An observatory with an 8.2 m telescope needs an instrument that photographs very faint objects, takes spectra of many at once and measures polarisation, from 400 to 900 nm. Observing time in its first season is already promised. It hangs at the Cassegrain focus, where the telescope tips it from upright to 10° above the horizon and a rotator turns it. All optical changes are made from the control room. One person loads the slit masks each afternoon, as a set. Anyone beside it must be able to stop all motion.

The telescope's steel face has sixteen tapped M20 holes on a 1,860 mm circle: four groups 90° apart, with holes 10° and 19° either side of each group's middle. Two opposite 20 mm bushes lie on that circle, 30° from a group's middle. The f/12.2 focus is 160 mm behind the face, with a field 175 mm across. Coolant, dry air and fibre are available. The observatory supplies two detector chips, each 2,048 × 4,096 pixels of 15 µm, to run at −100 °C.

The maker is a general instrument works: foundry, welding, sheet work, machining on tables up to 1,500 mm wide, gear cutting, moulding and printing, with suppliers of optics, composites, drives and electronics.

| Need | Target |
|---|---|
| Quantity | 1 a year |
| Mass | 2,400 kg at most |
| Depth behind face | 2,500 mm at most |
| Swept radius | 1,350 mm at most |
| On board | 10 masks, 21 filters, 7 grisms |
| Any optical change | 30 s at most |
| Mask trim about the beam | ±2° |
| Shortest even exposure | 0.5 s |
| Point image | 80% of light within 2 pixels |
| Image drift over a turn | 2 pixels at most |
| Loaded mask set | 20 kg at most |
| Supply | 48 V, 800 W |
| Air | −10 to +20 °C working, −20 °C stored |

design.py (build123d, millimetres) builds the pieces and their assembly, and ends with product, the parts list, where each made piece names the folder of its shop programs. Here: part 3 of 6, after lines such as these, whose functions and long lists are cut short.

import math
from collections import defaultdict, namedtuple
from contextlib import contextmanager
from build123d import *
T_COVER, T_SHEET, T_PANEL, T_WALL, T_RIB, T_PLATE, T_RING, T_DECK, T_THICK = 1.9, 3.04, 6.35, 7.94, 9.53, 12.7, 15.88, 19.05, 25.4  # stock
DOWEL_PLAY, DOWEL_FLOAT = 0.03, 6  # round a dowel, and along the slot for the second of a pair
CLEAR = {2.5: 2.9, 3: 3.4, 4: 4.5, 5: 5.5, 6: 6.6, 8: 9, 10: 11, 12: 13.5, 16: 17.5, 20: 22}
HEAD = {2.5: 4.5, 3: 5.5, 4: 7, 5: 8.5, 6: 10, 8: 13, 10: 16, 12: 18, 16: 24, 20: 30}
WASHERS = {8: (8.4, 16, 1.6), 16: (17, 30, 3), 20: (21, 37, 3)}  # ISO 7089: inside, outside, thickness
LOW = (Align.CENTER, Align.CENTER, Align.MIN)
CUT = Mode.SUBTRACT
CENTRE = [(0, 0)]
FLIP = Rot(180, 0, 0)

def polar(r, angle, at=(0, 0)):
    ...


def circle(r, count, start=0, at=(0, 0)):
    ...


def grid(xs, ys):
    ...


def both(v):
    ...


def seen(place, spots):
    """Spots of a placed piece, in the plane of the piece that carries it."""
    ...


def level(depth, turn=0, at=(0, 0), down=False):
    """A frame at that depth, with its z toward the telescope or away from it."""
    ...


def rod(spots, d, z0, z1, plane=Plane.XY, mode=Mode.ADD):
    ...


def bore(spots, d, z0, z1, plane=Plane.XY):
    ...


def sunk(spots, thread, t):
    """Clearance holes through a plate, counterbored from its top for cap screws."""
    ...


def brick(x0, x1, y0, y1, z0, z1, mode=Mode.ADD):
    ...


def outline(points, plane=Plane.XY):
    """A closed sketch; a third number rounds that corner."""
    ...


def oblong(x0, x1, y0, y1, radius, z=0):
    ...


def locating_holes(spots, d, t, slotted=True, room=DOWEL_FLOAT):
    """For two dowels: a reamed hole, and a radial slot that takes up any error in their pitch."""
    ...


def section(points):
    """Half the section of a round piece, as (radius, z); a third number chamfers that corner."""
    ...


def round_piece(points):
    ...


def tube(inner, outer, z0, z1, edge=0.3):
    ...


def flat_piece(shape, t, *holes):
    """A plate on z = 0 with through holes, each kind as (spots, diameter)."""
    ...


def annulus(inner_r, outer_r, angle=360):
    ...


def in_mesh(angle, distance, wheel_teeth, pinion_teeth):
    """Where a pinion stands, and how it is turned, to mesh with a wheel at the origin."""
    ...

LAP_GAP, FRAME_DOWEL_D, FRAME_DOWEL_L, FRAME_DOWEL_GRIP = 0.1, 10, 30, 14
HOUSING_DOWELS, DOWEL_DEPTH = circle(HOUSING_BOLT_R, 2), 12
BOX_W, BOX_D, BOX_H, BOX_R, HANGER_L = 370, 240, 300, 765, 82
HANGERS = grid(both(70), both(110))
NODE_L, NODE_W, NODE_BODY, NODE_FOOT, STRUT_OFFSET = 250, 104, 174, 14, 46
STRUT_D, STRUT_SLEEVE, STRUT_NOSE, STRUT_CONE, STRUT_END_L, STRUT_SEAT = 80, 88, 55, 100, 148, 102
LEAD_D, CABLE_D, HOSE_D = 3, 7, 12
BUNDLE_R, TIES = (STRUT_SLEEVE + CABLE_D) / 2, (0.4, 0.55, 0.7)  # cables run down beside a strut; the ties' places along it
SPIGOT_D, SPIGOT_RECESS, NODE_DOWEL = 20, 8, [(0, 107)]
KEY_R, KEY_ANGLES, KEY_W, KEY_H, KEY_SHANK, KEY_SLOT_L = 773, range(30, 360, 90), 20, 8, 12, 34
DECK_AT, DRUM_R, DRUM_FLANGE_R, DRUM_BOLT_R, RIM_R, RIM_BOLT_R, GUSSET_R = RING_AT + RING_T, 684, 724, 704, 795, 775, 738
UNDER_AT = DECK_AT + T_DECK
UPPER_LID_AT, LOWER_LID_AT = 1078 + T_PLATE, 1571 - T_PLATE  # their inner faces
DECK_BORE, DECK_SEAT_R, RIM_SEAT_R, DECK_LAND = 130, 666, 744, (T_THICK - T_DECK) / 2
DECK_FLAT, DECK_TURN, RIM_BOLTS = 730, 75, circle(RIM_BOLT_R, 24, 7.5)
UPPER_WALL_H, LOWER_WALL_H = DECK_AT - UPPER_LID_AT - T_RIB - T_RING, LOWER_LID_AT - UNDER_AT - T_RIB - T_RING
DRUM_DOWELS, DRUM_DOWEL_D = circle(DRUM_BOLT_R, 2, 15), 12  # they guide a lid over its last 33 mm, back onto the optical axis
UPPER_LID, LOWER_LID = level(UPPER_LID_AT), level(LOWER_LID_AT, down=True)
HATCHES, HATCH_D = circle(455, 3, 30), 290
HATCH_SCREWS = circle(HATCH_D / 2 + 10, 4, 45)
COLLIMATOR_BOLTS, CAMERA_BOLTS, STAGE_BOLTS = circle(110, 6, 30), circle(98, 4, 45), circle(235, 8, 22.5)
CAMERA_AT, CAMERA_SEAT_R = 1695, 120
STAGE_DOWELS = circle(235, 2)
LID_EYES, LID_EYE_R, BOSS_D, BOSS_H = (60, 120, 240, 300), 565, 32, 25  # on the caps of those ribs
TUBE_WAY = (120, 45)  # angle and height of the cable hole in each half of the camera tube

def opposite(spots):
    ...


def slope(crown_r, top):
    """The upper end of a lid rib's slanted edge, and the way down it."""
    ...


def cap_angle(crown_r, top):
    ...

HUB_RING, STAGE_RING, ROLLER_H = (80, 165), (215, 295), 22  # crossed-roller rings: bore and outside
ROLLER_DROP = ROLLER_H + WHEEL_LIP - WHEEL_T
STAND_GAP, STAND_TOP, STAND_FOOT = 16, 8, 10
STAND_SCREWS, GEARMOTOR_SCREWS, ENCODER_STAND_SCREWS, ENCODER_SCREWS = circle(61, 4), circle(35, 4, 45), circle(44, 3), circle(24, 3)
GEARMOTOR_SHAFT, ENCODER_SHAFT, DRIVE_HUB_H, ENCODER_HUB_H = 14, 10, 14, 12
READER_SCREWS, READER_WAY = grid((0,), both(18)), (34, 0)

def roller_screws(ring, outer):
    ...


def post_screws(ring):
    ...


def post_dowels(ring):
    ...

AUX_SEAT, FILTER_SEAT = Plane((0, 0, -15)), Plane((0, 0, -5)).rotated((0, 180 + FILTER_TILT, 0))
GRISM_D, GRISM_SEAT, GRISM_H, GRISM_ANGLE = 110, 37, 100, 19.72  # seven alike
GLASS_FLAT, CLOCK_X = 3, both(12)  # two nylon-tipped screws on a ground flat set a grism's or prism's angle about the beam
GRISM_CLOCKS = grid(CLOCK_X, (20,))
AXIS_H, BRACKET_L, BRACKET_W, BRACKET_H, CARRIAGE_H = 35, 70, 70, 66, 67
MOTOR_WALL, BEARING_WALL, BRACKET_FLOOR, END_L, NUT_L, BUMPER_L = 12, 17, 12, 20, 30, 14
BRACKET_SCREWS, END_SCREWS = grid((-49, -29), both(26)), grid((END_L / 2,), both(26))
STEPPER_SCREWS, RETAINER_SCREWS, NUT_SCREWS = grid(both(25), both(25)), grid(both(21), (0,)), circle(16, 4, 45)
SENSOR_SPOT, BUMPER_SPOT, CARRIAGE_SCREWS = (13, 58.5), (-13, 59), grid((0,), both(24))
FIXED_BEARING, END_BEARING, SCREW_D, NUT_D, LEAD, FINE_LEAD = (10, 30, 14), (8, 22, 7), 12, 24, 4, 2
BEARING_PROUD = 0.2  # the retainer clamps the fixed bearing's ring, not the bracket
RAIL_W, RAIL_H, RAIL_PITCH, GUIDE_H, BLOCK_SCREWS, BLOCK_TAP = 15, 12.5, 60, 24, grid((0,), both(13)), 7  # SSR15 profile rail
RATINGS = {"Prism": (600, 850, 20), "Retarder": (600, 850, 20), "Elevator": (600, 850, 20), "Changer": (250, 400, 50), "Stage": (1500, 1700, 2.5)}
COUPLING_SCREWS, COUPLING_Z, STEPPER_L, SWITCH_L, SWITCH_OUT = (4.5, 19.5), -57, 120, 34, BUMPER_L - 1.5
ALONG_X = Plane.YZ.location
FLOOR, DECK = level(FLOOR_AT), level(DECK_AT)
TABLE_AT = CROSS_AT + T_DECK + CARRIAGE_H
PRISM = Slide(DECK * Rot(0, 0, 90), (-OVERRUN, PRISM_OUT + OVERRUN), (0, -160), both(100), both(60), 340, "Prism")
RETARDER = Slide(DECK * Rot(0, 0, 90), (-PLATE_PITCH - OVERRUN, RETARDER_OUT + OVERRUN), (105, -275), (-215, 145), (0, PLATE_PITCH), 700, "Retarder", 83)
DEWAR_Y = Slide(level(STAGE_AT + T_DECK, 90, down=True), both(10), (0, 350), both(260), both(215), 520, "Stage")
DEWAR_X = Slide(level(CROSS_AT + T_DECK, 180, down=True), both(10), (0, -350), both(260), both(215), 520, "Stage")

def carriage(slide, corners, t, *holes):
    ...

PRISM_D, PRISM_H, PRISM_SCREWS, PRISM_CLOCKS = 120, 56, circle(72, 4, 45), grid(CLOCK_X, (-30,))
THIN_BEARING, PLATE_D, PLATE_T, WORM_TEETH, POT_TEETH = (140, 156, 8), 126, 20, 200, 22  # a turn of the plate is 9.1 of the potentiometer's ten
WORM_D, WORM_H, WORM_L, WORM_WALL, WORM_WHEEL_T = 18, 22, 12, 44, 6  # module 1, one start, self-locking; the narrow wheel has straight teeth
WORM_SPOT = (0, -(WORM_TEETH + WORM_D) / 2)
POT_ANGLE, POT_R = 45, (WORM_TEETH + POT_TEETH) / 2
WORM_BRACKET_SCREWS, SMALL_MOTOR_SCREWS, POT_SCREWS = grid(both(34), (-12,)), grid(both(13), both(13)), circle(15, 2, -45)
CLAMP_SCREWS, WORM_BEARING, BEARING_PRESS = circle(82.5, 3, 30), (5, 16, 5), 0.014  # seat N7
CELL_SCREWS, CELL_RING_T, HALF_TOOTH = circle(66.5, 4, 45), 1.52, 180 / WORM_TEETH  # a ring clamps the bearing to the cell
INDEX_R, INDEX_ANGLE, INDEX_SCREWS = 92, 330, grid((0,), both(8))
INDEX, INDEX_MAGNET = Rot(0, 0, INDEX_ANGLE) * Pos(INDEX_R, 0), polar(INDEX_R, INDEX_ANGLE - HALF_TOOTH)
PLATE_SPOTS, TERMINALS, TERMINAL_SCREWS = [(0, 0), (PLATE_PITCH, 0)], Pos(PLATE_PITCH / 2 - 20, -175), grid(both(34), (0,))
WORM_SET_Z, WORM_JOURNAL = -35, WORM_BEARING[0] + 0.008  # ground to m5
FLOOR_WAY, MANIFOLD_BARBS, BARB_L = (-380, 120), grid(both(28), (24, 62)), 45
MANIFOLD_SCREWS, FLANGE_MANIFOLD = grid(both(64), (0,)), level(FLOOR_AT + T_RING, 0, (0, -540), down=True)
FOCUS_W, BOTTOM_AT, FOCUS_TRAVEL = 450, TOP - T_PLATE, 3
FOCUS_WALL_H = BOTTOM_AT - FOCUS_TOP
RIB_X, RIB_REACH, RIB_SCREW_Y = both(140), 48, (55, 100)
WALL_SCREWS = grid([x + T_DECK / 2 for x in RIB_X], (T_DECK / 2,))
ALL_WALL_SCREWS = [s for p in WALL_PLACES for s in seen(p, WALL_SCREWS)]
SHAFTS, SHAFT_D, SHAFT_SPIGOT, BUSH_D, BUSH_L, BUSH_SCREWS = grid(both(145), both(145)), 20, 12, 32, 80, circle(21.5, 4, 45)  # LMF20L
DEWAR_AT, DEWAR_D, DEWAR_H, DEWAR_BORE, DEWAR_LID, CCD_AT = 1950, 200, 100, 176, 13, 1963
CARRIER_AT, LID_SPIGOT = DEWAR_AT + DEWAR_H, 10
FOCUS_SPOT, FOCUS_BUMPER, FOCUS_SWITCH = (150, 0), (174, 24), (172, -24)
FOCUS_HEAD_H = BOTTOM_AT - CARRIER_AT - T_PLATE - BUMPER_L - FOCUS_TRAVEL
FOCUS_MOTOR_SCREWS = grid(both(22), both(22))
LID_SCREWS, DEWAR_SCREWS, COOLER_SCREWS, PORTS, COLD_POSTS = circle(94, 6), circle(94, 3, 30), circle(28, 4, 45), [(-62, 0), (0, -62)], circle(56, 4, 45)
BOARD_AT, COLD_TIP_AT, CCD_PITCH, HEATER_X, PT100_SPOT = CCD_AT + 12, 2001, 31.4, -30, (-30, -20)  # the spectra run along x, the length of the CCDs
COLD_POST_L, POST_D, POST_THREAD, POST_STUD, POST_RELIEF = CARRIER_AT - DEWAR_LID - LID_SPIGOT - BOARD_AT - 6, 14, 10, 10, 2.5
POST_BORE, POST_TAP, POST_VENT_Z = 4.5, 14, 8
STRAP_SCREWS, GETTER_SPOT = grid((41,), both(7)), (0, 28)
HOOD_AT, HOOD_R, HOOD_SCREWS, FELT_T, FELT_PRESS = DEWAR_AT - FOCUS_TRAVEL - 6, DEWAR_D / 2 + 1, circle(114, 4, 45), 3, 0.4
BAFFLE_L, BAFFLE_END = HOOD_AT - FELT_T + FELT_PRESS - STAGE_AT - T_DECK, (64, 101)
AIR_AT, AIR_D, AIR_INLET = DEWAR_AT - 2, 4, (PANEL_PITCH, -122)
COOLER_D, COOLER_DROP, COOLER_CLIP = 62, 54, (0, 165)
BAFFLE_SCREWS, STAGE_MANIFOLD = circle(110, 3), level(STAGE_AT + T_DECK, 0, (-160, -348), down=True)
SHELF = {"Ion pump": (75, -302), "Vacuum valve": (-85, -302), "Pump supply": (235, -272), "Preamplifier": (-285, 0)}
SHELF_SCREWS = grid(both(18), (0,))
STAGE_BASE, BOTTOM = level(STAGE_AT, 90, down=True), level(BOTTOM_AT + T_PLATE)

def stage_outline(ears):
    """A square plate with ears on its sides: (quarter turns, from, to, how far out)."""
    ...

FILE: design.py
def make_stage_base():
    manifold = seen(STAGE_BASE.inverse() * STAGE_MANIFOLD, MANIFOLD_SCREWS)
    with BuildPart() as piece:
        add(flat_piece(outline(stage_outline([(1, -80, 130, 392), (2, 78, 242, 372)])), T_DECK, (CENTRE, 180), (STAGE_BOLTS, CLEAR[10]), (BAFFLE_SCREWS, 4), (manifold, 6), *DEWAR_Y.base_holes(STAGE_BASE)))
        locating_holes(seen(STAGE_BASE.inverse() * LOWER_LID, STAGE_DOWELS), 8, T_DECK)
    return piece.part


def make_cross_plate():
    return carriage(DEWAR_Y, stage_outline([(1, -25, 25, 386), (2, -130, 80, 392)]), T_DECK, (CENTRE, 260), *DEWAR_X.base_holes(DEWAR_Y.carriage()))


def make_dewar_table():
    own = DEWAR_X.carriage().inverse() * level(0)
    return carriage(DEWAR_X, stage_outline([(3, -25, 25, 386)]), T_DECK, (CENTRE, DEWAR_D + 12), (HOOD_SCREWS, 4), (SHAFTS, SHAFT_SPIGOT + DOWEL_PLAY), (seen(own, ALL_WALL_SCREWS), CLEAR[6]))


def make_light_baffle():
    inner, outer = BAFFLE_END
    with BuildPart() as piece:
        revolve(section([(outer - 4, 0), (118, 0), (118, 5, 0.5), (outer, 5), (outer, BAFFLE_L, 0.5), (inner, BAFFLE_L), (inner, BAFFLE_L - 4), (outer - 4, BAFFLE_L - 4)]), Axis.Z)
        bore(BAFFLE_SCREWS, CLEAR[4], 0, 5)
    return piece.part


def make_felt_ring():
    return flat_piece(annulus(*BAFFLE_END), FELT_T)


def make_dewar_hood():
    """z = 0 stands on the table."""
    h = TABLE_AT - HOOD_AT
    with BuildPart() as piece:
        revolve(section([(HOOD_R, 0, 1), (122, 0), (122, 5, 0.5), (HOOD_R + 5, 5), (HOOD_R + 5, h, 1), (76, h, 1), (76, h - 4), (HOOD_R, h - 4)]), Axis.Z)
        bore(HOOD_SCREWS, CLEAR[4], 0, 5)
        bore([(0, TABLE_AT - AIR_AT)], 5, HOOD_R - 1, HOOD_R + 5, Plane.YZ)
    return piece.part


def air_fitting(d, shank, across_flats):
    """A push-in fitting; z = 0 lies on the wall."""
    with BuildPart() as piece:
        revolve(section([(0, -shank), (d / 2, -shank, 0.5), (d / 2, 0), (4, 0), (4, 16, 0.5), (0, 16)]), Axis.Z)
        hexagon(across_flats, 0, 5)
        bore(CENTRE, 2, -shank, 16)
    return piece.part


def make_focus_wall():
    """y = 0 stands on the bottom plate; pockets leave five ribs outside, and an arch lets motor, cooler and hoses through."""
    half, middle = (FOCUS_W - T_DECK) / 2, -T_DECK / 2
    with BuildPart() as piece:
        extrude(outline([(-half, 0), (middle - 48, 0), (middle - 48, 82, 10), (middle + 48, 82, 10), (middle + 48, 0), (half, 0), (half, FOCUS_WALL_H), (-half, FOCUS_WALL_H)]), T_DECK)
        for x0, x1, y0 in ((-195, -149, 8), (-131, -56, 8), (56, 131, 8), (149, 205, 8), (-48, -5, 90), (5, 48, 90)):
            extrude(oblong(middle + x0, middle + x1, y0, FOCUS_WALL_H - 8, 9, 6), T_DECK, mode=CUT)
        extrude(oblong(middle - 88, middle - 60, 77, 105, 8.5), T_DECK, mode=CUT)
        bore(grid([middle + x for x in RIB_X], RIB_SCREW_Y), CLEAR[5], 0, T_DECK)
        for y in (-20, -FOCUS_WALL_H):
            bore([(-x, z) for x, z in WALL_SCREWS], 6, y, y + 20, Plane.XZ)
    return piece.part


def make_focus_rib():
    """x = 0 lies on a wall, and its wide end under the table."""
    with BuildPart() as piece:
        extrude(outline([(0, 0), (5, 0), (RIB_REACH, FOCUS_WALL_H), (0, FOCUS_WALL_H)]), T_PLATE)
        bore(grid(RIB_SCREW_Y, (T_PLATE / 2,)), 5, 0, 15, Plane.YZ)
    return piece.part


def make_bottom_plate():
    """It is made underside up. Its shelf carries the vacuum gear."""
    w, own = FOCUS_W / 2, level(BOTTOM_AT, down=True).inverse() * level(0)
    corners = [(w, w, 6), (-w, w, 6), (-w, 72, 10), (-337, 72, 8), (-337, -72, 8), (-w, -72, 10), (-w, -w, 6), (-120, -w, 10), (-120, -350, 8), (280, -350, 8), (280, -w, 8), (w, -w, 10)]
    with BuildPart() as piece:
        extrude(outline([(x, -y, r) for x, y, r in corners]), T_PLATE)
        sunk(SHAFTS + seen(own, ALL_WALL_SCREWS), 6, T_PLATE)
        sunk(seen(own * Pos(*FOCUS_SPOT), FOCUS_MOTOR_SCREWS) + [s for spot in SHELF.values() for s in seen(own * Pos(*spot), SHELF_SCREWS)], 5, T_PLATE)
    return piece.part


SHAFT_RUN = BOTTOM_AT - CARRIER_AT + 8 + FOCUS_TRAVEL


def make_focus_shaft(stock=0):
    """z = 0 stands on the bottom plate; the collar, which stays soft with its groove and its spigot, is the carrier's upper stop. stock: what is left for grinding."""
    r, relief, spigot, collar = SHAFT_D / 2 - 0.005 + stock, SHAFT_D / 2 - 0.5, SHAFT_SPIGOT / 2 - 0.01, FOCUS_WALL_H - 0.5
    return round_piece([(3, 0), (r, 0, 0.8 + stock), (r, SHAFT_RUN - 2), (relief, SHAFT_RUN - 2), (relief, SHAFT_RUN), (14, SHAFT_RUN), (14, collar, 0.5),
                        (spigot, collar), (spigot, collar + 13, 1.5), (0, collar + 13), (0, 20), (3, 20)])


def make_ball_bushing():
    with BuildPart() as piece:
        revolve(section([(SHAFT_D / 2 + 0.01, 8 - BUSH_L), (BUSH_D / 2, 8 - BUSH_L, 0.5), (BUSH_D / 2, 0), (27, 0), (27, 8, 0.5), (SHAFT_D / 2 + 0.01, 8)]), Axis.Z)
        bore(BUSH_SCREWS, CLEAR[5], 0, 8)
    return piece.part


def make_dewar_carrier():
    around = lambda spots, pattern: [(x + u, y + v) for x, y in spots for u, v in pattern]
    return flat_piece(oblong(-182, 182, -182, 182, 14), T_PLATE, (CENTRE, 160), (SHAFTS, BUSH_D + 0.05), (around(SHAFTS, BUSH_SCREWS), 5), ([FOCUS_SPOT], NUT_D + 0.1), (around([FOCUS_SPOT], NUT_SCREWS), 4), (DEWAR_SCREWS, CLEAR[5]), (LID_SCREWS, 9), ([FOCUS_SWITCH], 8), ([COOLER_CLIP], CLEAR[6]))


def make_focus_motor():
    with BuildPart() as piece:
        extrude(oblong(-32, 32, -32, 32, 4), FOCUS_HEAD_H)
        rod([(0, 32)], 50, 32, 95, Plane.YZ)
        extrude(outline([(y, z, 6) for y, z in ((-30, 2), (30, 2), (30, 62), (-30, 62))], Plane.YZ.offset(95)), 115, dir=(1, 0, 0))
        bore(CENTRE, 20.06, 20, FOCUS_HEAD_H)
        bore(FOCUS_MOTOR_SCREWS, 5, 0, 13)
    return piece.part


def make_focus_screw():
    return round_piece([(0, -36), (4.01, -36, 0.5), (4.01, 0), (SCREW_D / 2, 0), (SCREW_D / 2, 55, 1), (0, 55)])


# The window lies on an O-ring, squeezed 25% once the air presses the glass onto its shoulder; until then the bezel holds it.
WINDOW_D, WINDOW_T, WINDOW_SEAT, WINDOW_CLEAR, WINDOW_SEAL, VESSEL_TOP = 106, 6, 6.1, 90, 96, 11
BEZEL_SCREWS = circle(64, 6)


def make_dewar_vessel(grooved=True):
    """z = 0 lies on its lid."""
    h, r = DEWAR_H - DEWAR_LID, WINDOW_D / 2 + 0.2
    with BuildPart() as piece:
        revolve(section([(DEWAR_BORE / 2, 0, 1), (DEWAR_D / 2, 0, 0.5), (DEWAR_D / 2, h, 2), (r, h, 0.5), (r, h - WINDOW_SEAT), (WINDOW_CLEAR / 2, h - WINDOW_SEAT), (WINDOW_CLEAR / 2, h - VESSEL_TOP), (DEWAR_BORE / 2, h - VESSEL_TOP)]), Axis.Z)
        bore(LID_SCREWS, 4, 0, 14)
        bore(BEZEL_SCREWS, 3, h - 8.5, h)
        if grooved:
            extrude(Pos(0, 0, h - WINDOW_SEAT) * annulus(WINDOW_SEAL / 2, WINDOW_SEAL / 2 + FACE_GROOVE[0]), -FACE_GROOVE[1], mode=CUT)
    return piece.part


def make_window_bezel():
    return flat_piece(annulus(WINDOW_D / 2 - 4, 70), T_COVER, (BEZEL_SCREWS, CLEAR[3]))


SEAL_Z, SEAL_D, SEAL_CORD, SEAL_GROOVE = DEWAR_LID + 5, 171.2, 3, 4.15  # squeezed 20%
COOLER_SEAL, PORT_SEAL, FACE_CORD, FACE_GROOVE = 28, 18, 2, (2.7, 1.5)  # squeezed 25%


def make_dewar_lid():
    r, top = DEWAR_BORE / 2 - 0.04, DEWAR_LID + LID_SPIGOT
    with BuildPart() as piece:
        revolve(section([(10, 0), (DEWAR_D / 2, 0, 0.5), (DEWAR_D / 2, DEWAR_LID), (r, DEWAR_LID), (r, SEAL_Z - SEAL_GROOVE / 2), (SEAL_D / 2, SEAL_Z - SEAL_GROOVE / 2), (SEAL_D / 2, SEAL_Z + SEAL_GROOVE / 2), (r, SEAL_Z + SEAL_GROOVE / 2), (r, top, 0.5), (10, top)]), Axis.Z)
        bore(LID_SCREWS, CLEAR[4], 0, DEWAR_LID)
        bore(DEWAR_SCREWS, 5, 0, DEWAR_LID)
        bore(COOLER_SCREWS, 4, 0, 14)
        bore(PORTS, 16, 0, top)
        bore(COLD_POSTS, POST_THREAD, top - POST_STUD - 7.5, top)
    return piece.part


def make_cold_post():
    """It is screwed onto its shoulder at z = 0 by a pin in its cross hole, which vents the bore and both threads. The four are faced to one length."""
    stud, neck, floor = POST_THREAD / 2, POST_THREAD / 2 - 1.1, COLD_POST_L - POST_TAP
    with BuildPart() as piece:
        revolve(section([(POST_BORE / 2, -POST_STUD), (stud, -POST_STUD, 1), (stud, -POST_RELIEF), (neck, -POST_RELIEF), (neck, 0), (POST_D / 2, 0), (POST_D / 2, COLD_POST_L), (1.5, COLD_POST_L), (1.5, floor), (POST_BORE / 2, floor - 0.45)]), Axis.Z)
        bore([(0, POST_VENT_Z)], 2.5, 0, POST_D, Plane.YZ)
    return piece.part


def make_motherboard():
    return flat_piece(oblong(-47, 47, -47, 47, 6), 6, (COLD_POSTS + STRAP_SCREWS, CLEAR[3]))


def block_piece(length, width, height, radius=0.5):
    return flat_piece(oblong(-length / 2, length / 2, -width / 2, width / 2, radius), height)


def make_ccd_spacer():
    """Invar, which shrinks like silicon and aluminium nitride."""
    return block_piece(66, 31, BOARD_AT - CCD_AT - 1, 1)


STRAP_T, STRAP_BEND, STRAP_H = 0.3, 1.5, COLD_TIP_AT - BOARD_AT - 6  # foil: it passes 6 W, and neither shrinkage nor the cooler's shaking


def make_cold_strap():
    """A bar clamps one end under the board's edge. The other has a hexagon bolt, which a spanner reaches from the side: the cooler comes out with the CCDs in place."""
    t, r, h, rise = STRAP_T, STRAP_BEND, STRAP_H, 32
    with BuildPart() as piece:
        extrude(outline([(-10, 0), (rise + t, 0, r + t), (rise + t, h - t, r), (47, h - t), (47, h), (rise, h, r + t), (rise, t, r), (-10, t)], Plane.XZ), 12, both=True)
        bore(CENTRE, CLEAR[4], 0, t)
        bore(STRAP_SCREWS, CLEAR[3], h - t, h)
    return piece.part


STRAP_BAR_T = 4.76


def make_strap_bar():
    return flat_piece(oblong(35, 47, -13, 13, 1), STRAP_BAR_T, (STRAP_SCREWS, 3))


def make_stirling_cooler():
    """z = 0 lies on the underside of the dewar's lid."""
    tip = CARRIER_AT - COLD_TIP_AT
    with BuildPart() as piece:
        revolve(section([(0, -50), (19, -50), (19, -8), (34, -8), (34, 0), (9.9, 0), (9.9, 20), (7, 20), (7, tip - 12), (9, tip - 12), (9, tip), (0, tip)]), Axis.Z)
        rod([(0, -COOLER_DROP)], 24, -110, 0, Plane.XZ)
        rod([(0, -COOLER_DROP)], COOLER_D, -330, -110, Plane.XZ)
        add(tube(COOLER_SEAL, COOLER_SEAL + 2 * FACE_GROOVE[0], -FACE_GROOVE[1], 1, 0.1), mode=CUT)
        bore(COOLER_SCREWS, CLEAR[4], -8, 0)
        bore(CENTRE, 4, tip - 10, tip)
    return piece.part


def make_cooler_clip():
    """z = 0 lies under the carrier; it holds the cooler's compressor in rubber."""
    axis = [(0, T_PLATE - COOLER_DROP)]
    with BuildPart() as piece:
        rod(axis, COOLER_D + 8, -10, 10, Plane.XZ)
        rod(CENTRE, 14, -10, 0)
        bore(axis, COOLER_D, -10, 10, Plane.XZ)
        bore(CENTRE, 6, -9, 0)
    return piece.part


def bulkhead_fitting(passage=0, sealed=False):
    """Vacuum port, hermetic connector and the panels' connectors: M16 x 1.5 behind a collar, which may hold an O-ring."""
    r, (width, depth) = PORT_SEAL / 2, FACE_GROOVE
    groove = [(r, 0), (r, depth), (r + width, depth), (r + width, 0)] if sealed else []
    return round_piece([(passage / 2, -14), (8, -14, 0.5), (8, 0), *groove, (13, 0), (13, 6), (10, 6), (10, 24), (15, 26), (15, 29), (passage / 2, 29)])


def shelf_unit(length, width, height, *rods):
    """A bought box on two screws; rods: (diameter, from, to) along x, 36 above its base."""
    with BuildPart() as piece:
        extrude(oblong(-length / 2, length / 2, -width / 2, width / 2, 5), height)
        for d, x0, x1 in rods:
            rod([(0, 36)], d, x0, x1, Plane.YZ)
        bore(SHELF_SCREWS, 5, 0, 13)
    return piece.part


def make_manifold():
    with BuildPart() as piece:
        brick(-72, 72, -16, 16, 0, 8)
        brick(-48, 48, -16, 16, 8, 40)
        rod(grid(both(28), (0,)), 30, 40, 85)
        rod(grid(both(28), (0,)), 8, 85, 100)
        rod(MANIFOLD_BARBS, 10, -BARB_L, 0, Plane.XZ)
        bore(MANIFOLD_SCREWS, CLEAR[6], 0, 8)
    return piece.part


def make_flow_gauge():
    """z = 0 stands on the manifold's stem, and the dial looks toward +y."""
    r, dial = 26, [(0, 32)]
    with BuildPart() as piece:
        rod(CENTRE, 12, 0, 8)
        rod(dial, 2 * r, -14, 12, Plane.XZ)
        bore(dial, 2 * r - 6, -14, -11, Plane.XZ)
        extrude(outline([(-7, 27), (-5, 25), (14, 46)], Plane.XZ.offset(-11)), -1.5)
    return piece.part


def make_handwheel():
    with BuildPart() as piece:
        revolve(section([(0, 0), (26, 0, 3), (26, 10, 3), (0, 10)]), Axis.Z)
        bore(circle(15, 5), 11, 0, 10)
    return piece.part


# ---------------------------------------------------------------- electronics boxes: x outward, y along the flange, z down
BOX_LIP, BOX_SCREWS = 28, grid(both(80), both(BOX_W / 2 - 16))
BOX_WAY_PITCH, BOX_WAY_Z = 50, 28
BOX_GLANDS = {1: [(k * BOX_WAY_PITCH, BOX_WAY_Z) for k in (-1, 0, 1)], -1: [(0, BOX_WAY_Z)]}  # (x, z) in the end walls: axes, and supply
BOX_GROMMETS = grid(both(BOX_WAY_PITCH), (BOX_WAY_Z,))  # the hoses, beside the supply
GLAND_D, GLAND_FLATS = 25, 30  # glands and bushes are split: with them out, a cable passes with its plugs on
GLAND_HOLE, CLINCH_HOLE, STANDOFF_D = GLAND_D + 0.5, 5.4, 4.2
BOARD_L, BOARD_W, BOARD_T, STANDOFF_H = 160, 100, 1.6, 16
BOARD_HOLES, BOARD_PLACE = grid(both(BOARD_L / 2 - 5), both(BOARD_W / 2 - 5)) + [(25, BOARD_W / 2 - 5)], Pos(0, 45)
SOCKET_PEGS = [(k * BOX_WAY_PITCH + x, BOARD_W / 2 - 4.68) for k in (-1, 0, 1) for x in both(6.85)]  # Micro-Fit 3.0, 14 ways
SUPPLY_PLACE, SUPPLY_SCREWS = Pos(0, -55), grid(both(88), (0,))
JUNCTION_W, JUNCTION_H, JUNCTION_D, JUNCTION_AT = 400, 310, 200, 105
JUNCTION_SCREWS = grid((-115, 115), (-17,))


def channel(width, height, t, lip=0):
    """The section of a folded channel that stands on its web, with a bend radius of one thickness."""
    w = width / 2
    side = [(w, 0, 2 * t), (w, height, 2 * t), (w - lip, height), (w - lip, height - t), (w - t, height - t, t), (w - t, t, t)] if lip else [(w, 0, 2 * t), (w, height), (w - t, height), (w - t, t, t)]
    return side + [(-p[0], *p[1:]) for p in side[::-1]]


def make_box_chassis():
    h = BOX_H - T_COVER
    with BuildPart() as piece:
        extrude(outline(channel(BOX_W, h, T_SHEET, BOX_LIP), Plane.YZ), BOX_D / 2 - 2 * T_COVER - 0.3, both=True)
        bore(HANGERS, CLEAR[8], 0, T_SHEET)
        bore(seen(BOARD_PLACE, BOARD_HOLES), STANDOFF_D, 0, T_SHEET)
        bore(seen(SUPPLY_PLACE, SUPPLY_SCREWS), CLINCH_HOLE, 0, T_SHEET)
        bore(BOX_SCREWS, CLINCH_HOLE, h - T_SHEET, h)
        bore(BOX_GROMMETS, 24, 0, BOX_W, Plane.XZ)
        bore(BOX_GLANDS[-1], GLAND_HOLE, 0, BOX_W, Plane.XZ)
        bore(BOX_GLANDS[1], GLAND_HOLE, -BOX_W, 0, Plane.XZ)
    return piece.part


def make_box_cover():
    """Half of the cover, since the whole is too deep for the brake."""
    with BuildPart() as piece:
        extrude(outline([(0.2, 0), *channel(BOX_D, BOX_H, T_COVER)[:4], (0.2, T_COVER)], Plane.XZ), BOX_W / 2, both=True)
        bore([s for s in BOX_SCREWS if s[0] > 0], CLEAR[4], 0, T_COVER)
        bore(FLOOR_PINS, PIN_D, 0, T_COVER)
        bore([(y, BOX_H / 2 + z) for z, y in SIDE_PINS], PIN_D, 0, BOX_D, Plane.YZ)
    return piece.part


FOAM_T, FOAM_L, PIN_D = 10, BOX_W - 2 * BOX_LIP - 6, 3  # the end walls of a box are left unlined
SIDE_PINS, FLOOR_PINS = grid(both(90), both(140)), grid((28, 80), (-110, 0, 110))


def make_insulation():
    return flat_piece(oblong(12 - BOX_H / 2, BOX_H / 2 - 12, -FOAM_L / 2, FOAM_L / 2, 3), FOAM_T, (SIDE_PINS, PIN_D))

def make_floor_insulation():
    return flat_piece(oblong(1, BOX_D / 2 - 6, -FOAM_L / 2, FOAM_L / 2, 3), FOAM_T, (FLOOR_PINS, PIN_D))


def make_insulation_pin():
    """Its slit shank springs open behind the cover, and carries the foam."""
    r, behind = PIN_D / 2 - 0.05, -T_COVER - 0.05
    with BuildPart() as piece:
        revolve(section([(0, -12), (r - 0.5, -12), (r, -10), (r, behind - 3), (r + 0.4, behind), (r, behind), (r, 0), (4, 0), (4, 1.5, 1), (0, 1.5)]), Axis.Z)
        brick(-0.5, 0.5, -PIN_D, PIN_D, -12, 0, CUT)
    return piece.part


def make_hanger():
    return tube(CLEAR[8], 24, 0, HANGER_L, 0.5)


def make_drive_board():
    return flat_piece(oblong(-BOARD_L / 2, BOARD_L / 2, -BOARD_W / 2, BOARD_W / 2, 3), BOARD_T, (BOARD_HOLES, 3.2), (SOCKET_PEGS, 3))


def make_clinch_nut():
    return round_piece([(2, -0.9), (CLINCH_HOLE / 2, -0.9), (CLINCH_HOLE / 2, 0), (3.95, 0), (3.95, 2), (2, 2)])


def make_cable_gland():
    """z = 0 lies on the outside of the wall; the insert, with a hole for each cable that it grips, is left out."""
    with BuildPart() as piece:
        r = GLAND_D / 2
        revolve(section([(0, -9), (r, -9, 0.5), (r, 0), (r + 0.5, 0), (r + 0.5, 22, 2.5), (0, 22)]), Axis.Z)
        hexagon(GLAND_FLATS, 0, 5)
        hexagon(GLAND_FLATS, 9, 17)
        bore(CENTRE, 14, -9, 22)
    return piece.part


def make_cold_plate():
    with BuildPart() as piece:
        brick(-96, 96, -38, 38, 0, 14)
        rod(grid(both(BOX_WAY_PITCH), (7,)), 10, 38, 56, Plane.XZ)
        bore(SUPPLY_SCREWS, CLEAR[4], 0, 14)
    return piece.part


def make_power_supply():
    with BuildPart() as piece:
        brick(-96, 96, -38, 38, 0, 2)
        brick(-80, 80, -38, 38, 2, 42)
        bore(SUPPLY_SCREWS, CLEAR[4], 0, 2)
    return piece.part


def make_vme_rack():
    with BuildPart() as piece:
        brick(-96, 96, -38, 38, 0, 2)
        brick(-80, 80, -38, 145, 2, 235)
        with Locations((0, 54, 235)):
            with GridLocations(20.32, 1, 7, 1):
                Box(19, 170, 3, align=LOW)
        bore(SUPPLY_SCREWS, CLEAR[4], 0, 2)
    return piece.part


def grommet(t, hole=16):
    return round_piece([(hole / 2, -3), (15, -3, 1), (15, 0), (12, 0), (12, t), (13, t), (13, t + 3, 1), (hole / 2, t + 3)])


def make_cable_tie():
    """It lies round a strut and the cables on its +x side."""
    def loop(out):
        r, reach = STRUT_D / 2 + out, BUNDLE_R + CABLE_D / 2 + out
        with BuildSketch() as sketch:
            Circle(r)
            add([annulus(0, reach, 56), outline([polar(r, -64), polar(reach, -28), polar(reach, 28), polar(r, 64)])])
        return sketch.sketch

    with BuildPart() as piece:
        extrude(loop(1.2), 2.4, both=True)
        brick(-4, 4, STRUT_D / 2 + 0.5, STRUT_D / 2 + 6, -4, 4)
        extrude(loop(0), 5, both=True, mode=CUT)
    return piece.part


def make_junction_box():
    """z = 0 lies on the connector panel; y = 0 is the box's top."""
    with BuildPart() as piece:
        extrude(outline(channel(JUNCTION_W, JUNCTION_D - T_COVER, T_SHEET, BOX_LIP), Plane.XZ.offset(JUNCTION_H / 2)), JUNCTION_H / 2 - 2 * T_COVER - 0.3, both=True)
        bore(JUNCTION_SCREWS, CLEAR[8], 0, T_SHEET)
        bore(JUNCTION_DOOR_SCREWS, CLINCH_HOLE, JUNCTION_D - T_COVER - T_SHEET, JUNCTION_D)
        bore([(x, y - JUNCTION_H / 2) for x, y in SUPPLY_SCREWS], CLINCH_HOLE, 0, T_SHEET)
        bore(JUNCTION_WAYS, 24, 0, T_SHEET)
    return piece.part


JUNCTION_DOOR_SCREWS = grid(both(JUNCTION_W / 2 - 16), (-55, 55 - JUNCTION_H))
STOP_SPOT, JUNCTION_OUTLETS, JUNCTION_WAYS = (-140, -110), grid((-90, -50, -10), (90,)), [(34 * k, -85) for k in range(-2, 3)]


def make_junction_door():
    with BuildPart() as piece:
        extrude(outline(channel(JUNCTION_H, JUNCTION_D, T_COVER), Plane.YZ), JUNCTION_W / 2, both=True)
        bore([(x, -y - JUNCTION_H / 2) for x, y in JUNCTION_DOOR_SCREWS], CLEAR[4], 0, T_COVER)
        bore([(STOP_SPOT[0], -STOP_SPOT[1] - JUNCTION_H / 2)], 22.5, 0, T_COVER)
        bore(JUNCTION_OUTLETS, GLAND_HOLE, -JUNCTION_H, 0, Plane.XZ)
    return piece.part


def make_temperature_sensor():
    return flat_piece(oblong(-6, 6, -12, 12, 2), 5, (CENTRE, CLEAR[4]))


def make_stop_button():
    return round_piece([(0, -40), (11, -40), (11, 0), (15, 0), (15, 8), (8, 8), (8, 18), (20, 18), (20, 28, 5), (0, 28)])


# ---------------------------------------------------------------- standard parts
def hexagon(across_flats, z0, z1, mode=Mode.ADD):
    with BuildSketch(Plane.XY.offset(z0)) as sketch:
        RegularPolygon(across_flats / 2, 6, major_radius=False)
    extrude(sketch.sketch, z1 - z0, mode=mode)


def cap_screw(d, length):
    with BuildPart() as piece:
        rod(CENTRE, HEAD[d], 0, d)
        rod(CENTRE, d, -length, 0)
        hexagon(0.8 * d, 0.45 * d, d, CUT)
    return piece.part


def hex_bolt(d, length):
    with BuildPart() as piece:
        hexagon({4: 7, 8: 13, 10: 16, 12: 18, 16: 24, 20: 30}[d], 0, {4: 2.8, 8: 5.3, 10: 6.4, 12: 7.5, 16: 10, 20: 12.5}[d])
        rod(CENTRE, d, -length, 0)
    return piece.part


def button_screw(d, length):
    with BuildPart() as piece:
        revolve(section([(0, -length), (d / 2, -length), (d / 2, 0), (0.95 * d, 0), (0.95 * d, 0.1 * d), (0.75 * d, 0.35 * d), (0.4 * d, 0.55 * d), (0, 0.55 * d)]), Axis.Z)
        hexagon(0.6 * d, 0.2 * d, d, CUT)
    return piece.part


def set_screw(d, length):
    with BuildPart() as piece:
        revolve(section([(0, -length), (d / 2, -length, 0.12 * d), (d / 2, 0), (0, 0)]), Axis.Z)
        hexagon(0.5 * d, -0.45 * d, 0, CUT)
    return piece.part


def dowel(d, length):
    return round_piece([(0, 0), (d / 2, 0, d / 10), (d / 2, length, d / 10), (0, length)])


EYES = {8: (36, 20, 13), 12: (54, 30, 19), 16: (63, 35, 27)}  # DIN 580: outside, inside, shank


def eye_bolt(d):
    outside, inside, shank = EYES[d]
    with BuildPart() as piece:
        revolve(section([(0, -shank), (d / 2, -shank), (d / 2, 0), (inside / 2, 0), (inside / 2, 4), (inside / 2 - 5, outside / 6), (0, outside / 6)]), Axis.Z)
        with Locations(Plane.XZ.shift_origin((0, 0, outside / 2 + 2))):
            Torus((outside + inside) / 4, (outside - inside) / 4)
    return piece.part


def o_ring(inside, cord):
    with BuildPart() as piece:
        Torus((inside + cord) / 2, cord / 2)
    return piece.part


def hex_nut(d, across_flats, height):
    with BuildPart() as piece:
        hexagon(across_flats, 0, height)
        bore(CENTRE, d, 0, height)
    return piece.part


def washer(d):
    inside, outside, t = WASHERS[d]
    return tube(inside, outside, 0, t, 0.1)


def pot_shaft():
    with BuildPart() as piece:
        rod(CENTRE, 5.98, -5, WORM_H + 3)
        brick(2.5, 4, -4, 4, 8, WORM_H + 3, CUT)
    return piece.part


# ---------------------------------------------------------------- where each copy goes, in the order of assembly
PLACES, BODIES, STEPS = defaultdict(list), defaultdict(list, frame=[]), [[]]
JOINS, JOINTS, COUPLES, FOLLOWERS, LOOPS, SPRINGS, STOPS, DRIVES, FASTENERS = [], [], [], [], [], [], [], [], {}
UP, DOWN, AHEAD, BACK = (0, 0, 1), (0, 0, -1), (1, 0, 0), (-1, 0, 0)


def point(place, *spot):
    return [round(v, 3) + 0 for v in (place * Pos(*spot or (0, 0, 0))).position]


def heading(place, way=UP):
    return [round(v, 6) + 0 for v in (place * Pos(*way)).position - place.position]


def spread(place, spots, z=0, turn=Pos()):
    return [place * Pos(x, y, z) * turn for x, y in spots]


def copy_of(piece, place, body):
    PLACES[piece].append(place)
    BODIES[body].append(f"{piece}-{len(PLACES[piece])}")
    return BODIES[body][-1]


def step(names, place, way, travel):
    if STEPS[-1]:
        moves = {"path": [heading(place, w) for w in way]} if isinstance(way, list) else {"from": heading(place, way), "travel": travel}
    STEPS[-1].append({"put": names, **(moves if STEPS[-1] else {})})


def put(piece, place, body="frame", way=UP, travel=60):
    """One copy, or a list of them that come the same way; way is in the copy's own frame."""
    places = place if isinstance(place, list) else [place]
    names = [copy_of(piece, p, body) for p in places]
    step(names, places[0], way, travel)
    return names if isinstance(place, list) else names[0]


def put_unit(*parts, way=UP, travel=60):
    """The parts of a bought unit, each as (piece, place, body)."""
    names = [copy_of(*part) for part in parts]
    step(names, parts[0][1], way, travel)
    return names


@contextmanager
def group(name, place, way=UP, travel=300):
    STEPS.append([])
    yield
    steps = STEPS.pop()
    STEPS[-1].append({"group": name, "steps": steps})
    first = not any("put" in s for s in STEPS[-1])
    STEPS[-1].append({"put": ["@" + name]}) if first else step(["@" + name], place, way, travel)


def screws(d, length, place, spots, z, body="frame", kind="Screw", turn=Pos(), then=()):
    """Screws whose heads bear on the height z of that frame; FLIP turns them to come from below; then: their way on, where room is short."""
    FASTENERS[f"{kind} M{d}x{length}"] = (kind, d, length)
    return put(f"{kind} M{d}x{length}", spread(place, spots, z, turn), body, [(0, 0, length + 2), *then] if then else UP, length + 2)


def on_washers(d, length, place, spots, z, kind="Bolt", turn=Pos(), then=()):
    """The same with washers, which keep the heads from sinking into aluminium or brass."""
    put(f"Washer M{d}", spread(place, spots, z, turn), "frame", [(0, 0, length + 2), *then] if then else UP, length + 2)
    screws(d, length, place, spots, z + WASHERS[d][2] * heading(turn)[2], kind=kind, turn=turn, then=then)


def clock(place, spots, flat_r, body):
    """Nylon-tipped set screws on the flat of a glass."""
    put("Clocking screw", spread(place * Plane.XZ.location, spots, flat_r + 8), body, travel=10)


def grub(d, length, shaft, z, flat_r, body):
    """A set screw on the flat of a shaft."""
    screws(d, length, shaft * Pos(0, 0, z) * ALONG_X, CENTRE, flat_r + length, body, "Set screw")


def join(how, first, *others):
    JOINS.extend([first, other, how] for other in others)


def joint(name, kind, on, place, way=UP, span=None):
    JOINTS.append({"name": name, "type": kind, "on": on, "moves": name, "at": point(place), "axis": heading(place, way), **({"range": list(span)} if span else {})})


def drive(name, motor, rated, peak, speed, brake=True):
    DRIVES.append({"joint": name, "by": motor, "rated": rated, "peak": peak, "speed": speed, "brake": brake})


def fit_plunger(name, pieces, face, out, stroke, on, way):
    """A spring plunger whose ball stands out so far."""
    _, ball_name = put_unit((pieces[0], face, on), (pieces[1], face * Pos(0, 0, out), name), way=way, travel=30)
    joint(name, "slide", on, face, UP, (round(-out, 2), round(stroke - out, 2)))
    return ball_name


def seam(piece, place, count, start=0, travel=700):
    """A ring of arcs, each welded to the one before."""
    names = [put(piece, place * Rot(0, 0, start + 360 * k / count), travel=travel) for k in range(count)]
    JOINS.extend([a, b, "weld"] for a, b in list(zip(names, names[1:] + names[:1]))[:count - (count == 2)])
    return names


def upright(place, angle, r, t):
    """The frame of a rib that stands radially: x outward, y up."""
    return place * Rot(0, 0, angle) * Pos(r, t / 2) * Rot(90, 0, 0)


def weld_drum():
    deck = put("Deck", level(UNDER_AT + DECK_LAND, DECK_TURN))
    for name, face, height in (("Upper", DECK, UPPER_WALL_H), ("Lower", level(UNDER_AT, down=True), LOWER_WALL_H)):
        land = face * Pos(0, 0, DECK_LAND)
        walls = seam(f"{name} wall", land, 2, 15, 40)
        join("weld", deck, *walls)
        flange = put("Drum flange", face * Pos(0, 0, height))
        join("weld", flange, *walls)
        for k in range(12):
            join("weld", put(f"{name} gusset", upright(land, 30 * k, DRUM_R, T_RIB), way=AHEAD, travel=120), walls[0 if 0 < k < 7 else 1], flange, deck)
        join("press", flange, *put("Dowel 12x50", spread(face, DRUM_DOWELS, height), travel=20))
    join("press", deck, *put("Slot key", [DECK * Rot(0, 0, a) * Pos(KEY_R, 0) for a in KEY_ANGLES], travel=20))


def fit_halves(piece, face, lap):
    """Two halves are slid together, dowelled and screwed."""
    places = [face * Rot(0, 0, turn) for turn in (0, 180)]
    halves = [put(piece, place, way=(0, 1, 0), travel=lap.length + 10) for place in places]
    for half, place in zip(halves, places):
        join("press", half, put("Dowel 10x30", place * Pos(*lap.dowel, lap.t + FRAME_DOWEL_GRIP - FRAME_DOWEL_L), way=DOWN, travel=lap.t + 20))
    screws(lap.thread, lap.screw_l, face, lap.screws + opposite(lap.screws), lap.thread + 0.5, turn=FLIP)
    return halves


def pin_nodes(piece, places, t):
    """The dowels come through the frame that the nodes stand on."""
    for k, place in enumerate(places, 1):
        join("press", f"{piece}-{k}", *put("Dowel 10x30", spread(place, NODE_DOWEL, NODE_FOOT - FRAME_DOWEL_L), way=DOWN, travel=t + NODE_FOOT + 2))


def weld_lid(name, lid, tube_r, crown_r, top):
    base = put(f"{name} lid plate", lid)
    join("weld", base, put("Lid rim", lid * FLIP))
    tubes = seam(f"{name} lid tube", lid * Pos(0, 0, T_PLATE), 2, 30, 40)
    join("weld", base, *tubes, *seam("Lid band", lid * Pos(0, 0, T_PLATE), 2, 15, 50))
    if name == "Lower":
        join("weld", put("Camera mount", lid * Pos(0, 0, CAMERA_AT - T_PLATE - LOWER_LID_AT), travel=140), *tubes)
    start, fall = slope(crown_r, top)[0], cap_angle(crown_r, top)
    ribs = [put(f"{name} lid rib", upright(lid, 60 * k, 0, T_WALL), way=(0, 1, 0), travel=top) for k in range(6)]
    join("weld", base, *ribs)
    crown = put(f"{name} crown", lid * Pos(0, 0, top))
    join("weld", crown, *tubes)
    for k, rib in enumerate(ribs):
        join("weld", rib, tubes[0 if 0 < k < 4 else 1])
        here = lid * Rot(0, 0, 60 * k)
        cap = put(f"{name} rib cap", here * Pos(start.X, 0, start.Y) * Rot(0, fall, 0))
        join("weld", cap, rib)
        if 60 * k in LID_EYES:
            foot = here * Pos(LID_EYE_R, 0, start.Y - (LID_EYE_R - start.X) * math.tan(math.radians(fall)) + T_WALL / math.cos(math.radians(fall)))
            join("weld", cap, put(f"{name} eye boss", foot))
            put("Eye bolt M12", foot * Pos(0, 0, BOSS_H), travel=22)
    if name == "Lower":
        join("press", crown, *put("Dowel 8x25", spread(lid, STAGE_DOWELS, top + T_RING - DOWEL_DEPTH), travel=15))
        for piece, turn in (("Tube grommet", 30), ("Blanking plug", 210)):
            put(piece, lid * Rot(0, 0, turn + TUBE_WAY[0]) * Pos(tube_r, 0, T_PLATE + TUBE_WAY[1]) * Rot(0, -90, 0), way=DOWN, travel=15)
    for hatch in spread(lid, HATCHES, T_PLATE):
        put("Hatch cover", hatch, travel=5)
        screws(5, 12, hatch, HATCH_SCREWS, T_COVER)


def fit_slide(name, slide, on="frame", rail_screw=60):
    """Rails, blocks and drive of one linear axis; its carriage follows."""
    here, spindle, low = slide.place, f"{name} screw", slide.height - GUIDE_H
    for rail_place in (here * r for r in slide.rails):
        put(f"{slide.kind} riser", rail_place, on)
        put(f"{slide.kind} rail", rail_place * Pos(0, 0, low), on)
        screws(4, rail_screw, rail_place, slide.rail_screws, low + RAIL_H - 4.5, on)
    for x, y in slide.blocks:
        put("Guide block", here * Pos(x, y, low), name, AHEAD, slide.rails[0].position.X + slide.rail_l / 2 + 22 - x)
    bracket, end = here * slide.bracket, here * slide.end
    axis, far = bracket * Pos(BEARING_PROUD, 0, AXIS_H) * ALONG_X, end * Pos(2, 0, AXIS_H) * ALONG_X
    nut, fine = here * Pos(*slide.nut, AXIS_H), slide.kind == "Stage"
    with group(f"{name} drive", here, UP, 80):
        near = fit_stop(bracket * ALONG_X, put("Drive bracket", bracket, on), on, 1)
        seat = axis * Pos(0, 0, -FIXED_BEARING[2])
        put_unit(("Fixed bearing outer", seat, on), ("Fixed bearing inner", seat, spindle), travel=20)
        put("Bearing retainer", axis, on, travel=10)
        screws(4, 14, axis, RETAINER_SCREWS, T_SHEET, on)
        with group(f"{name} spindle", axis, UP, 50):  # the end bearing is pressed on first, with the screw's driven end on the anvil
            shaft = put(f"{slide.kind} ball screw", axis, spindle)
            with group(f"{name} nut", here, AHEAD, slide.span + 20):
                housing = put("Nut housing" if slide.height == CARRIAGE_H else "Tall nut housing", nut, name)
                ball_nut = put("Fine ball nut" if fine else "Ball nut", nut * Pos(NUT_L / 2, 0) * ALONG_X, name, travel=32)
                screws(4, 16, nut * Pos(NUT_L / 2, 0) * ALONG_X, NUT_SCREWS, 8, name)
            join("press", shaft, put_unit(("End bearing outer", far, on), ("End bearing inner", far, spindle), travel=12)[1])
        put("Lock nut", seat * FLIP, spindle, [(0, 0, 32), (0, -60, 0)])
        put("Coupling", axis * Pos(0, 0, COUPLING_Z), spindle, DOWN, 45)
        face = axis * Pos(0, 0, -BRACKET_L - BEARING_PROUD)
        motor = put_unit(("Stepper", face, on), ("Stepper rotor", face, spindle), way=DOWN, travel=30)
        screws(4, 16, face, STEPPER_SCREWS, -8, on, turn=FLIP)
        screws(4, 8, axis * ALONG_X, [(0, COUPLING_Z + z) for z in COUPLING_SCREWS], 3 + 8, spindle, "Set screw")
        with group(f"{name} end", here, AHEAD, 30):
            beyond = fit_stop(end * ALONG_X, put("End block", end, on), on, -1)
    screws(6, 25, bracket, BRACKET_SCREWS, BRACKET_FLOOR, on)
    screws(6, 25, end, END_SCREWS, BRACKET_FLOOR, on)
    joint(name, "slide", on, nut, AHEAD, slide.travel)
    joint(spindle, "hinge", on, axis)
    COUPLES.append({"follows": spindle, "drive": name, "ratio": -360 / (FINE_LEAD if fine else LEAD), "between": [shaft, ball_nut], "unit": True})
    STOPS.extend({"joint": name, "at": at, "between": [housing, bumper]} for at, bumper in zip(slide.travel, (near, beyond)))
    drive(name, motor, *RATINGS[slide.kind])


def fit_stop(face, carrier, on, side):
    """A limit switch and a hard polyurethane stop, which look along the screw at the nut housing."""
    turn = Pos() if side > 0 else FLIP
    put("Limit switch", face * Pos(*SENSOR_SPOT, side * SWITCH_OUT) * turn, on, travel=36)
    put("Thin nut M8", face * Pos(*SENSOR_SPOT) * turn, on, travel=16)
    bumper = put("Bumper", face * Pos(*BUMPER_SPOT) * turn, on, travel=5)
    join("glue", bumper, carrier)
    return bumper


def screw_carriage(name, slide, t):
    for (spots, d), length in zip(slide.carriage_screws(), (14, 20) if t == T_PLATE else (20, 25)):
        screws(d, length, slide.carriage(), spots, t - d - 0.5, name)


def fit_prism():
    fit_slide("prism", PRISM)
    under = PRISM.carriage()
    with group("prism carriage", under, UP, 80):
        cell_name = put("Prism cell", under, "prism")
        join("glue", put("Wollaston prism", under * Pos(0, 0, -PRISM_H - 1), "prism"), cell_name)
        clock(under, PRISM_CLOCKS, PRISM_D / 2 - GLASS_FLAT, "prism")
        put("Prism carriage", under, "prism")
        screws(4, 16, under, PRISM_SCREWS, T_PLATE - 4.5, "prism")
    screw_carriage("prism", PRISM, T_PLATE)


def fit_retarder():
    on = "retarder"
    fit_slide(on, RETARDER, rail_screw=80)
    with group("retarder carriage", RETARDER.carriage(), UP, 60):
        put("Retarder carriage", RETARDER.carriage(), on)
        put("Terminal box", RETARDER.carriage() * TERMINALS * Pos(0, 0, T_PLATE), on)
        screws(4, 30, RETARDER.carriage() * TERMINALS, TERMINAL_SCREWS, T_PLATE + 22, on)
        for name, top in zip(("half-wave", "quarter-wave"), spread(RETARDER.carriage(), PLATE_SPOTS, T_PLATE)):
            fit_wave_plate(name, top, on)
    screw_carriage(on, RETARDER, T_PLATE)


def fit_wave_plate(name, top, on):
    seat, turned = top * Pos(0, 0, -THIN_BEARING[2]), top * Rot(0, 0, HALF_TOOTH)
    _, inner = put_unit(("Thin bearing outer", seat, on), ("Thin bearing inner", seat, name), travel=12)
    put("Wide washer", spread(top, CLAMP_SCREWS), on, travel=5)
    screws(4, 10, top, CLAMP_SCREWS, 1, on, "Button screw")
    put("Index switch", top * INDEX, on, travel=10)
    screws(3, 12, top * INDEX, INDEX_SCREWS, 4, on)
    pot = top * Pos(*polar(POT_R, POT_ANGLE))
    shaft = turned * in_mesh(POT_ANGLE - HALF_TOOTH, POT_R, WORM_TEETH, POT_TEETH)
    hub = WORM_H - WORM_WHEEL_T / 2 - 8.5
    with group(f"{name} pot", pot, UP, 40):
        put_unit(("Potentiometer", pot, on), ("Potentiometer shaft", shaft, f"{name} pot"))
        small = put("Pot pinion", shaft * Pos(0, 0, hub), f"{name} pot", travel=20)
        grub(3, 5, shaft, hub + 4, 2.5, f"{name} pot")
    screws(3, 12, pot, POT_SCREWS, 3, on)
    with group(f"{name} cell", top, UP, 40):
        cell_name = put("Wave plate cell", turned, name)
        join("glue", cell_name, put("Index magnet", turned * Pos(*INDEX_MAGNET, WORM_H - WORM_WHEEL_T / 2), name, DOWN, 5), put(f"{name.capitalize()} plate", top, name, travel=30))
    join("press", cell_name, inner)
    ring = turned * Pos(0, 0, -THIN_BEARING[2] - CELL_RING_T)
    put("Cell clamp ring", ring, name, DOWN, 10)
    screws(3, 8, ring, CELL_SCREWS, 0, name, "Button screw", FLIP)
    foot = top * Pos(*WORM_SPOT)
    axis, turning = foot * Pos(0, 0, WORM_H) * ALONG_X, f"{name} worm"
    face = axis * Pos(0, 0, -WORM_WALL - 8)
    with group(f"{name} drive", foot, (0, -1, 0), 30):
        bracket = put("Worm bracket", foot, on)
        rings = put_unit(("Worm bearing outer", axis * Pos(0, 0, WORM_WALL), on), ("Worm bearing inner", axis * Pos(0, 0, WORM_WALL), turning), travel=12)
        worm = put("Worm", axis, turning, DOWN, 105)
        motor = put_unit(("Small stepper", face, on), ("Small stepper rotor", face, turning), way=DOWN, travel=30)
        screws(3, 12, face, SMALL_MOTOR_SCREWS, 8, on)
        grub(3, 4, axis, WORM_SET_Z, 2, turning)
    screws(4, 16, foot, WORM_BRACKET_SCREWS, 5, on)
    join("press", bracket, rings[0])
    join("press", worm, rings[1])
    joint(name, "hinge", on, top, UP, (-180, 180))
    joint(turning, "hinge", on, axis)
    joint(f"{name} pot", "hinge", on, pot)
    COUPLES.append({"follows": turning, "drive": name, "ratio": -WORM_TEETH, "between": [worm, cell_name]})
    COUPLES.append({"follows": f"{name} pot", "drive": name, "ratio": -WORM_TEETH / POT_TEETH, "between": [small, cell_name]})
    drive(name, motor, 4, 6, 18, False)


def fit_post(piece, hub, ring):
    put("Dowel 8x25", spread(hub, post_dowels(ring), -12), travel=15)
    JOINS.extend([name, "Housing floor-1" if ring == STAGE_RING else "Deck-1", "press"] for name in BODIES["frame"][-2:])
    put(piece, hub, travel=30)
    screws(8, 30, hub, post_screws(ring), 15)


def fit_roller_ring(kind, name, hub, ring, wheel_h):
    seat = hub * Pos(0, 0, wheel_h - ROLLER_DROP)
    put_unit((f"{kind} ring inner", seat, "frame"), (f"{kind} ring outer", seat, name), travel=30)
    screws(5, 30, seat, roller_screws(ring, False), ROLLER_H - 5.5)


def fit_stand(name, piece, foot, shaft, height, encoder=False, screwed=True):
    """A gearmotor or an encoder in its stand, with its pinion; shaft is foot, turned into mesh. The stand is slid in its screw holes to set the backlash."""
    unit, gear, d, top_screws, foot_screws, thread = ("Encoder", "Encoder pinion", ENCODER_SHAFT, ENCODER_SCREWS, ENCODER_STAND_SCREWS, 4) if encoder else ("Gearmotor", "Drive pinion", GEARMOTOR_SHAFT, GEARMOTOR_SCREWS, STAND_SCREWS, 5)
    face, teeth_at, hub_h = Pos(0, 0, height - STAND_TOP), height + STAND_GAP - 1, ENCODER_HUB_H if encoder else DRIVE_HUB_H
    with group(name, foot, UP, 170):
        put(piece, foot)
        motor = put_unit((unit, foot * face, "frame"), (f"{unit} shaft", shaft * face, name), way=DOWN, travel=height + 50)
        screws(thread, 16, foot, top_screws, height)
        wheel_name = put(gear, shaft * Pos(0, 0, teeth_at - hub_h), name, travel=45)
        grub(5, 10, shaft, teeth_at - hub_h / 2, d / 2 - 1, name)
    if screwed:
        screws(6, 20, foot, foot_screws, STAND_FOOT)
    joint(name, "hinge", "frame", foot)
    return motor, wheel_name


def fit_reader(place, sideways=False):
    put("Side barcode reader" if sideways else "Barcode reader", place, travel=30)
    screws(4, 30, place, READER_SCREWS, 22)


def fit_holder(name, number, pocket):
    mount, glass, seat = {"aux": ("Aux holder", "Filter", AUX_SEAT.location), "grism": ("Grism housing", "Grism", Pos(0, 0, GRISM_SEAT) * FLIP)}.get(name, ("Filter holder", "Filter", FILTER_SEAT.location))
    with group(f"{name} holder {number}", pocket, UP, 75):
        join("glue", put(mount, pocket, name), put(glass, pocket * seat, name, travel=110))
        if glass == "Grism":
            clock(pocket, GRISM_CLOCKS, GRISM_D / 2 - GLASS_FLAT, name)
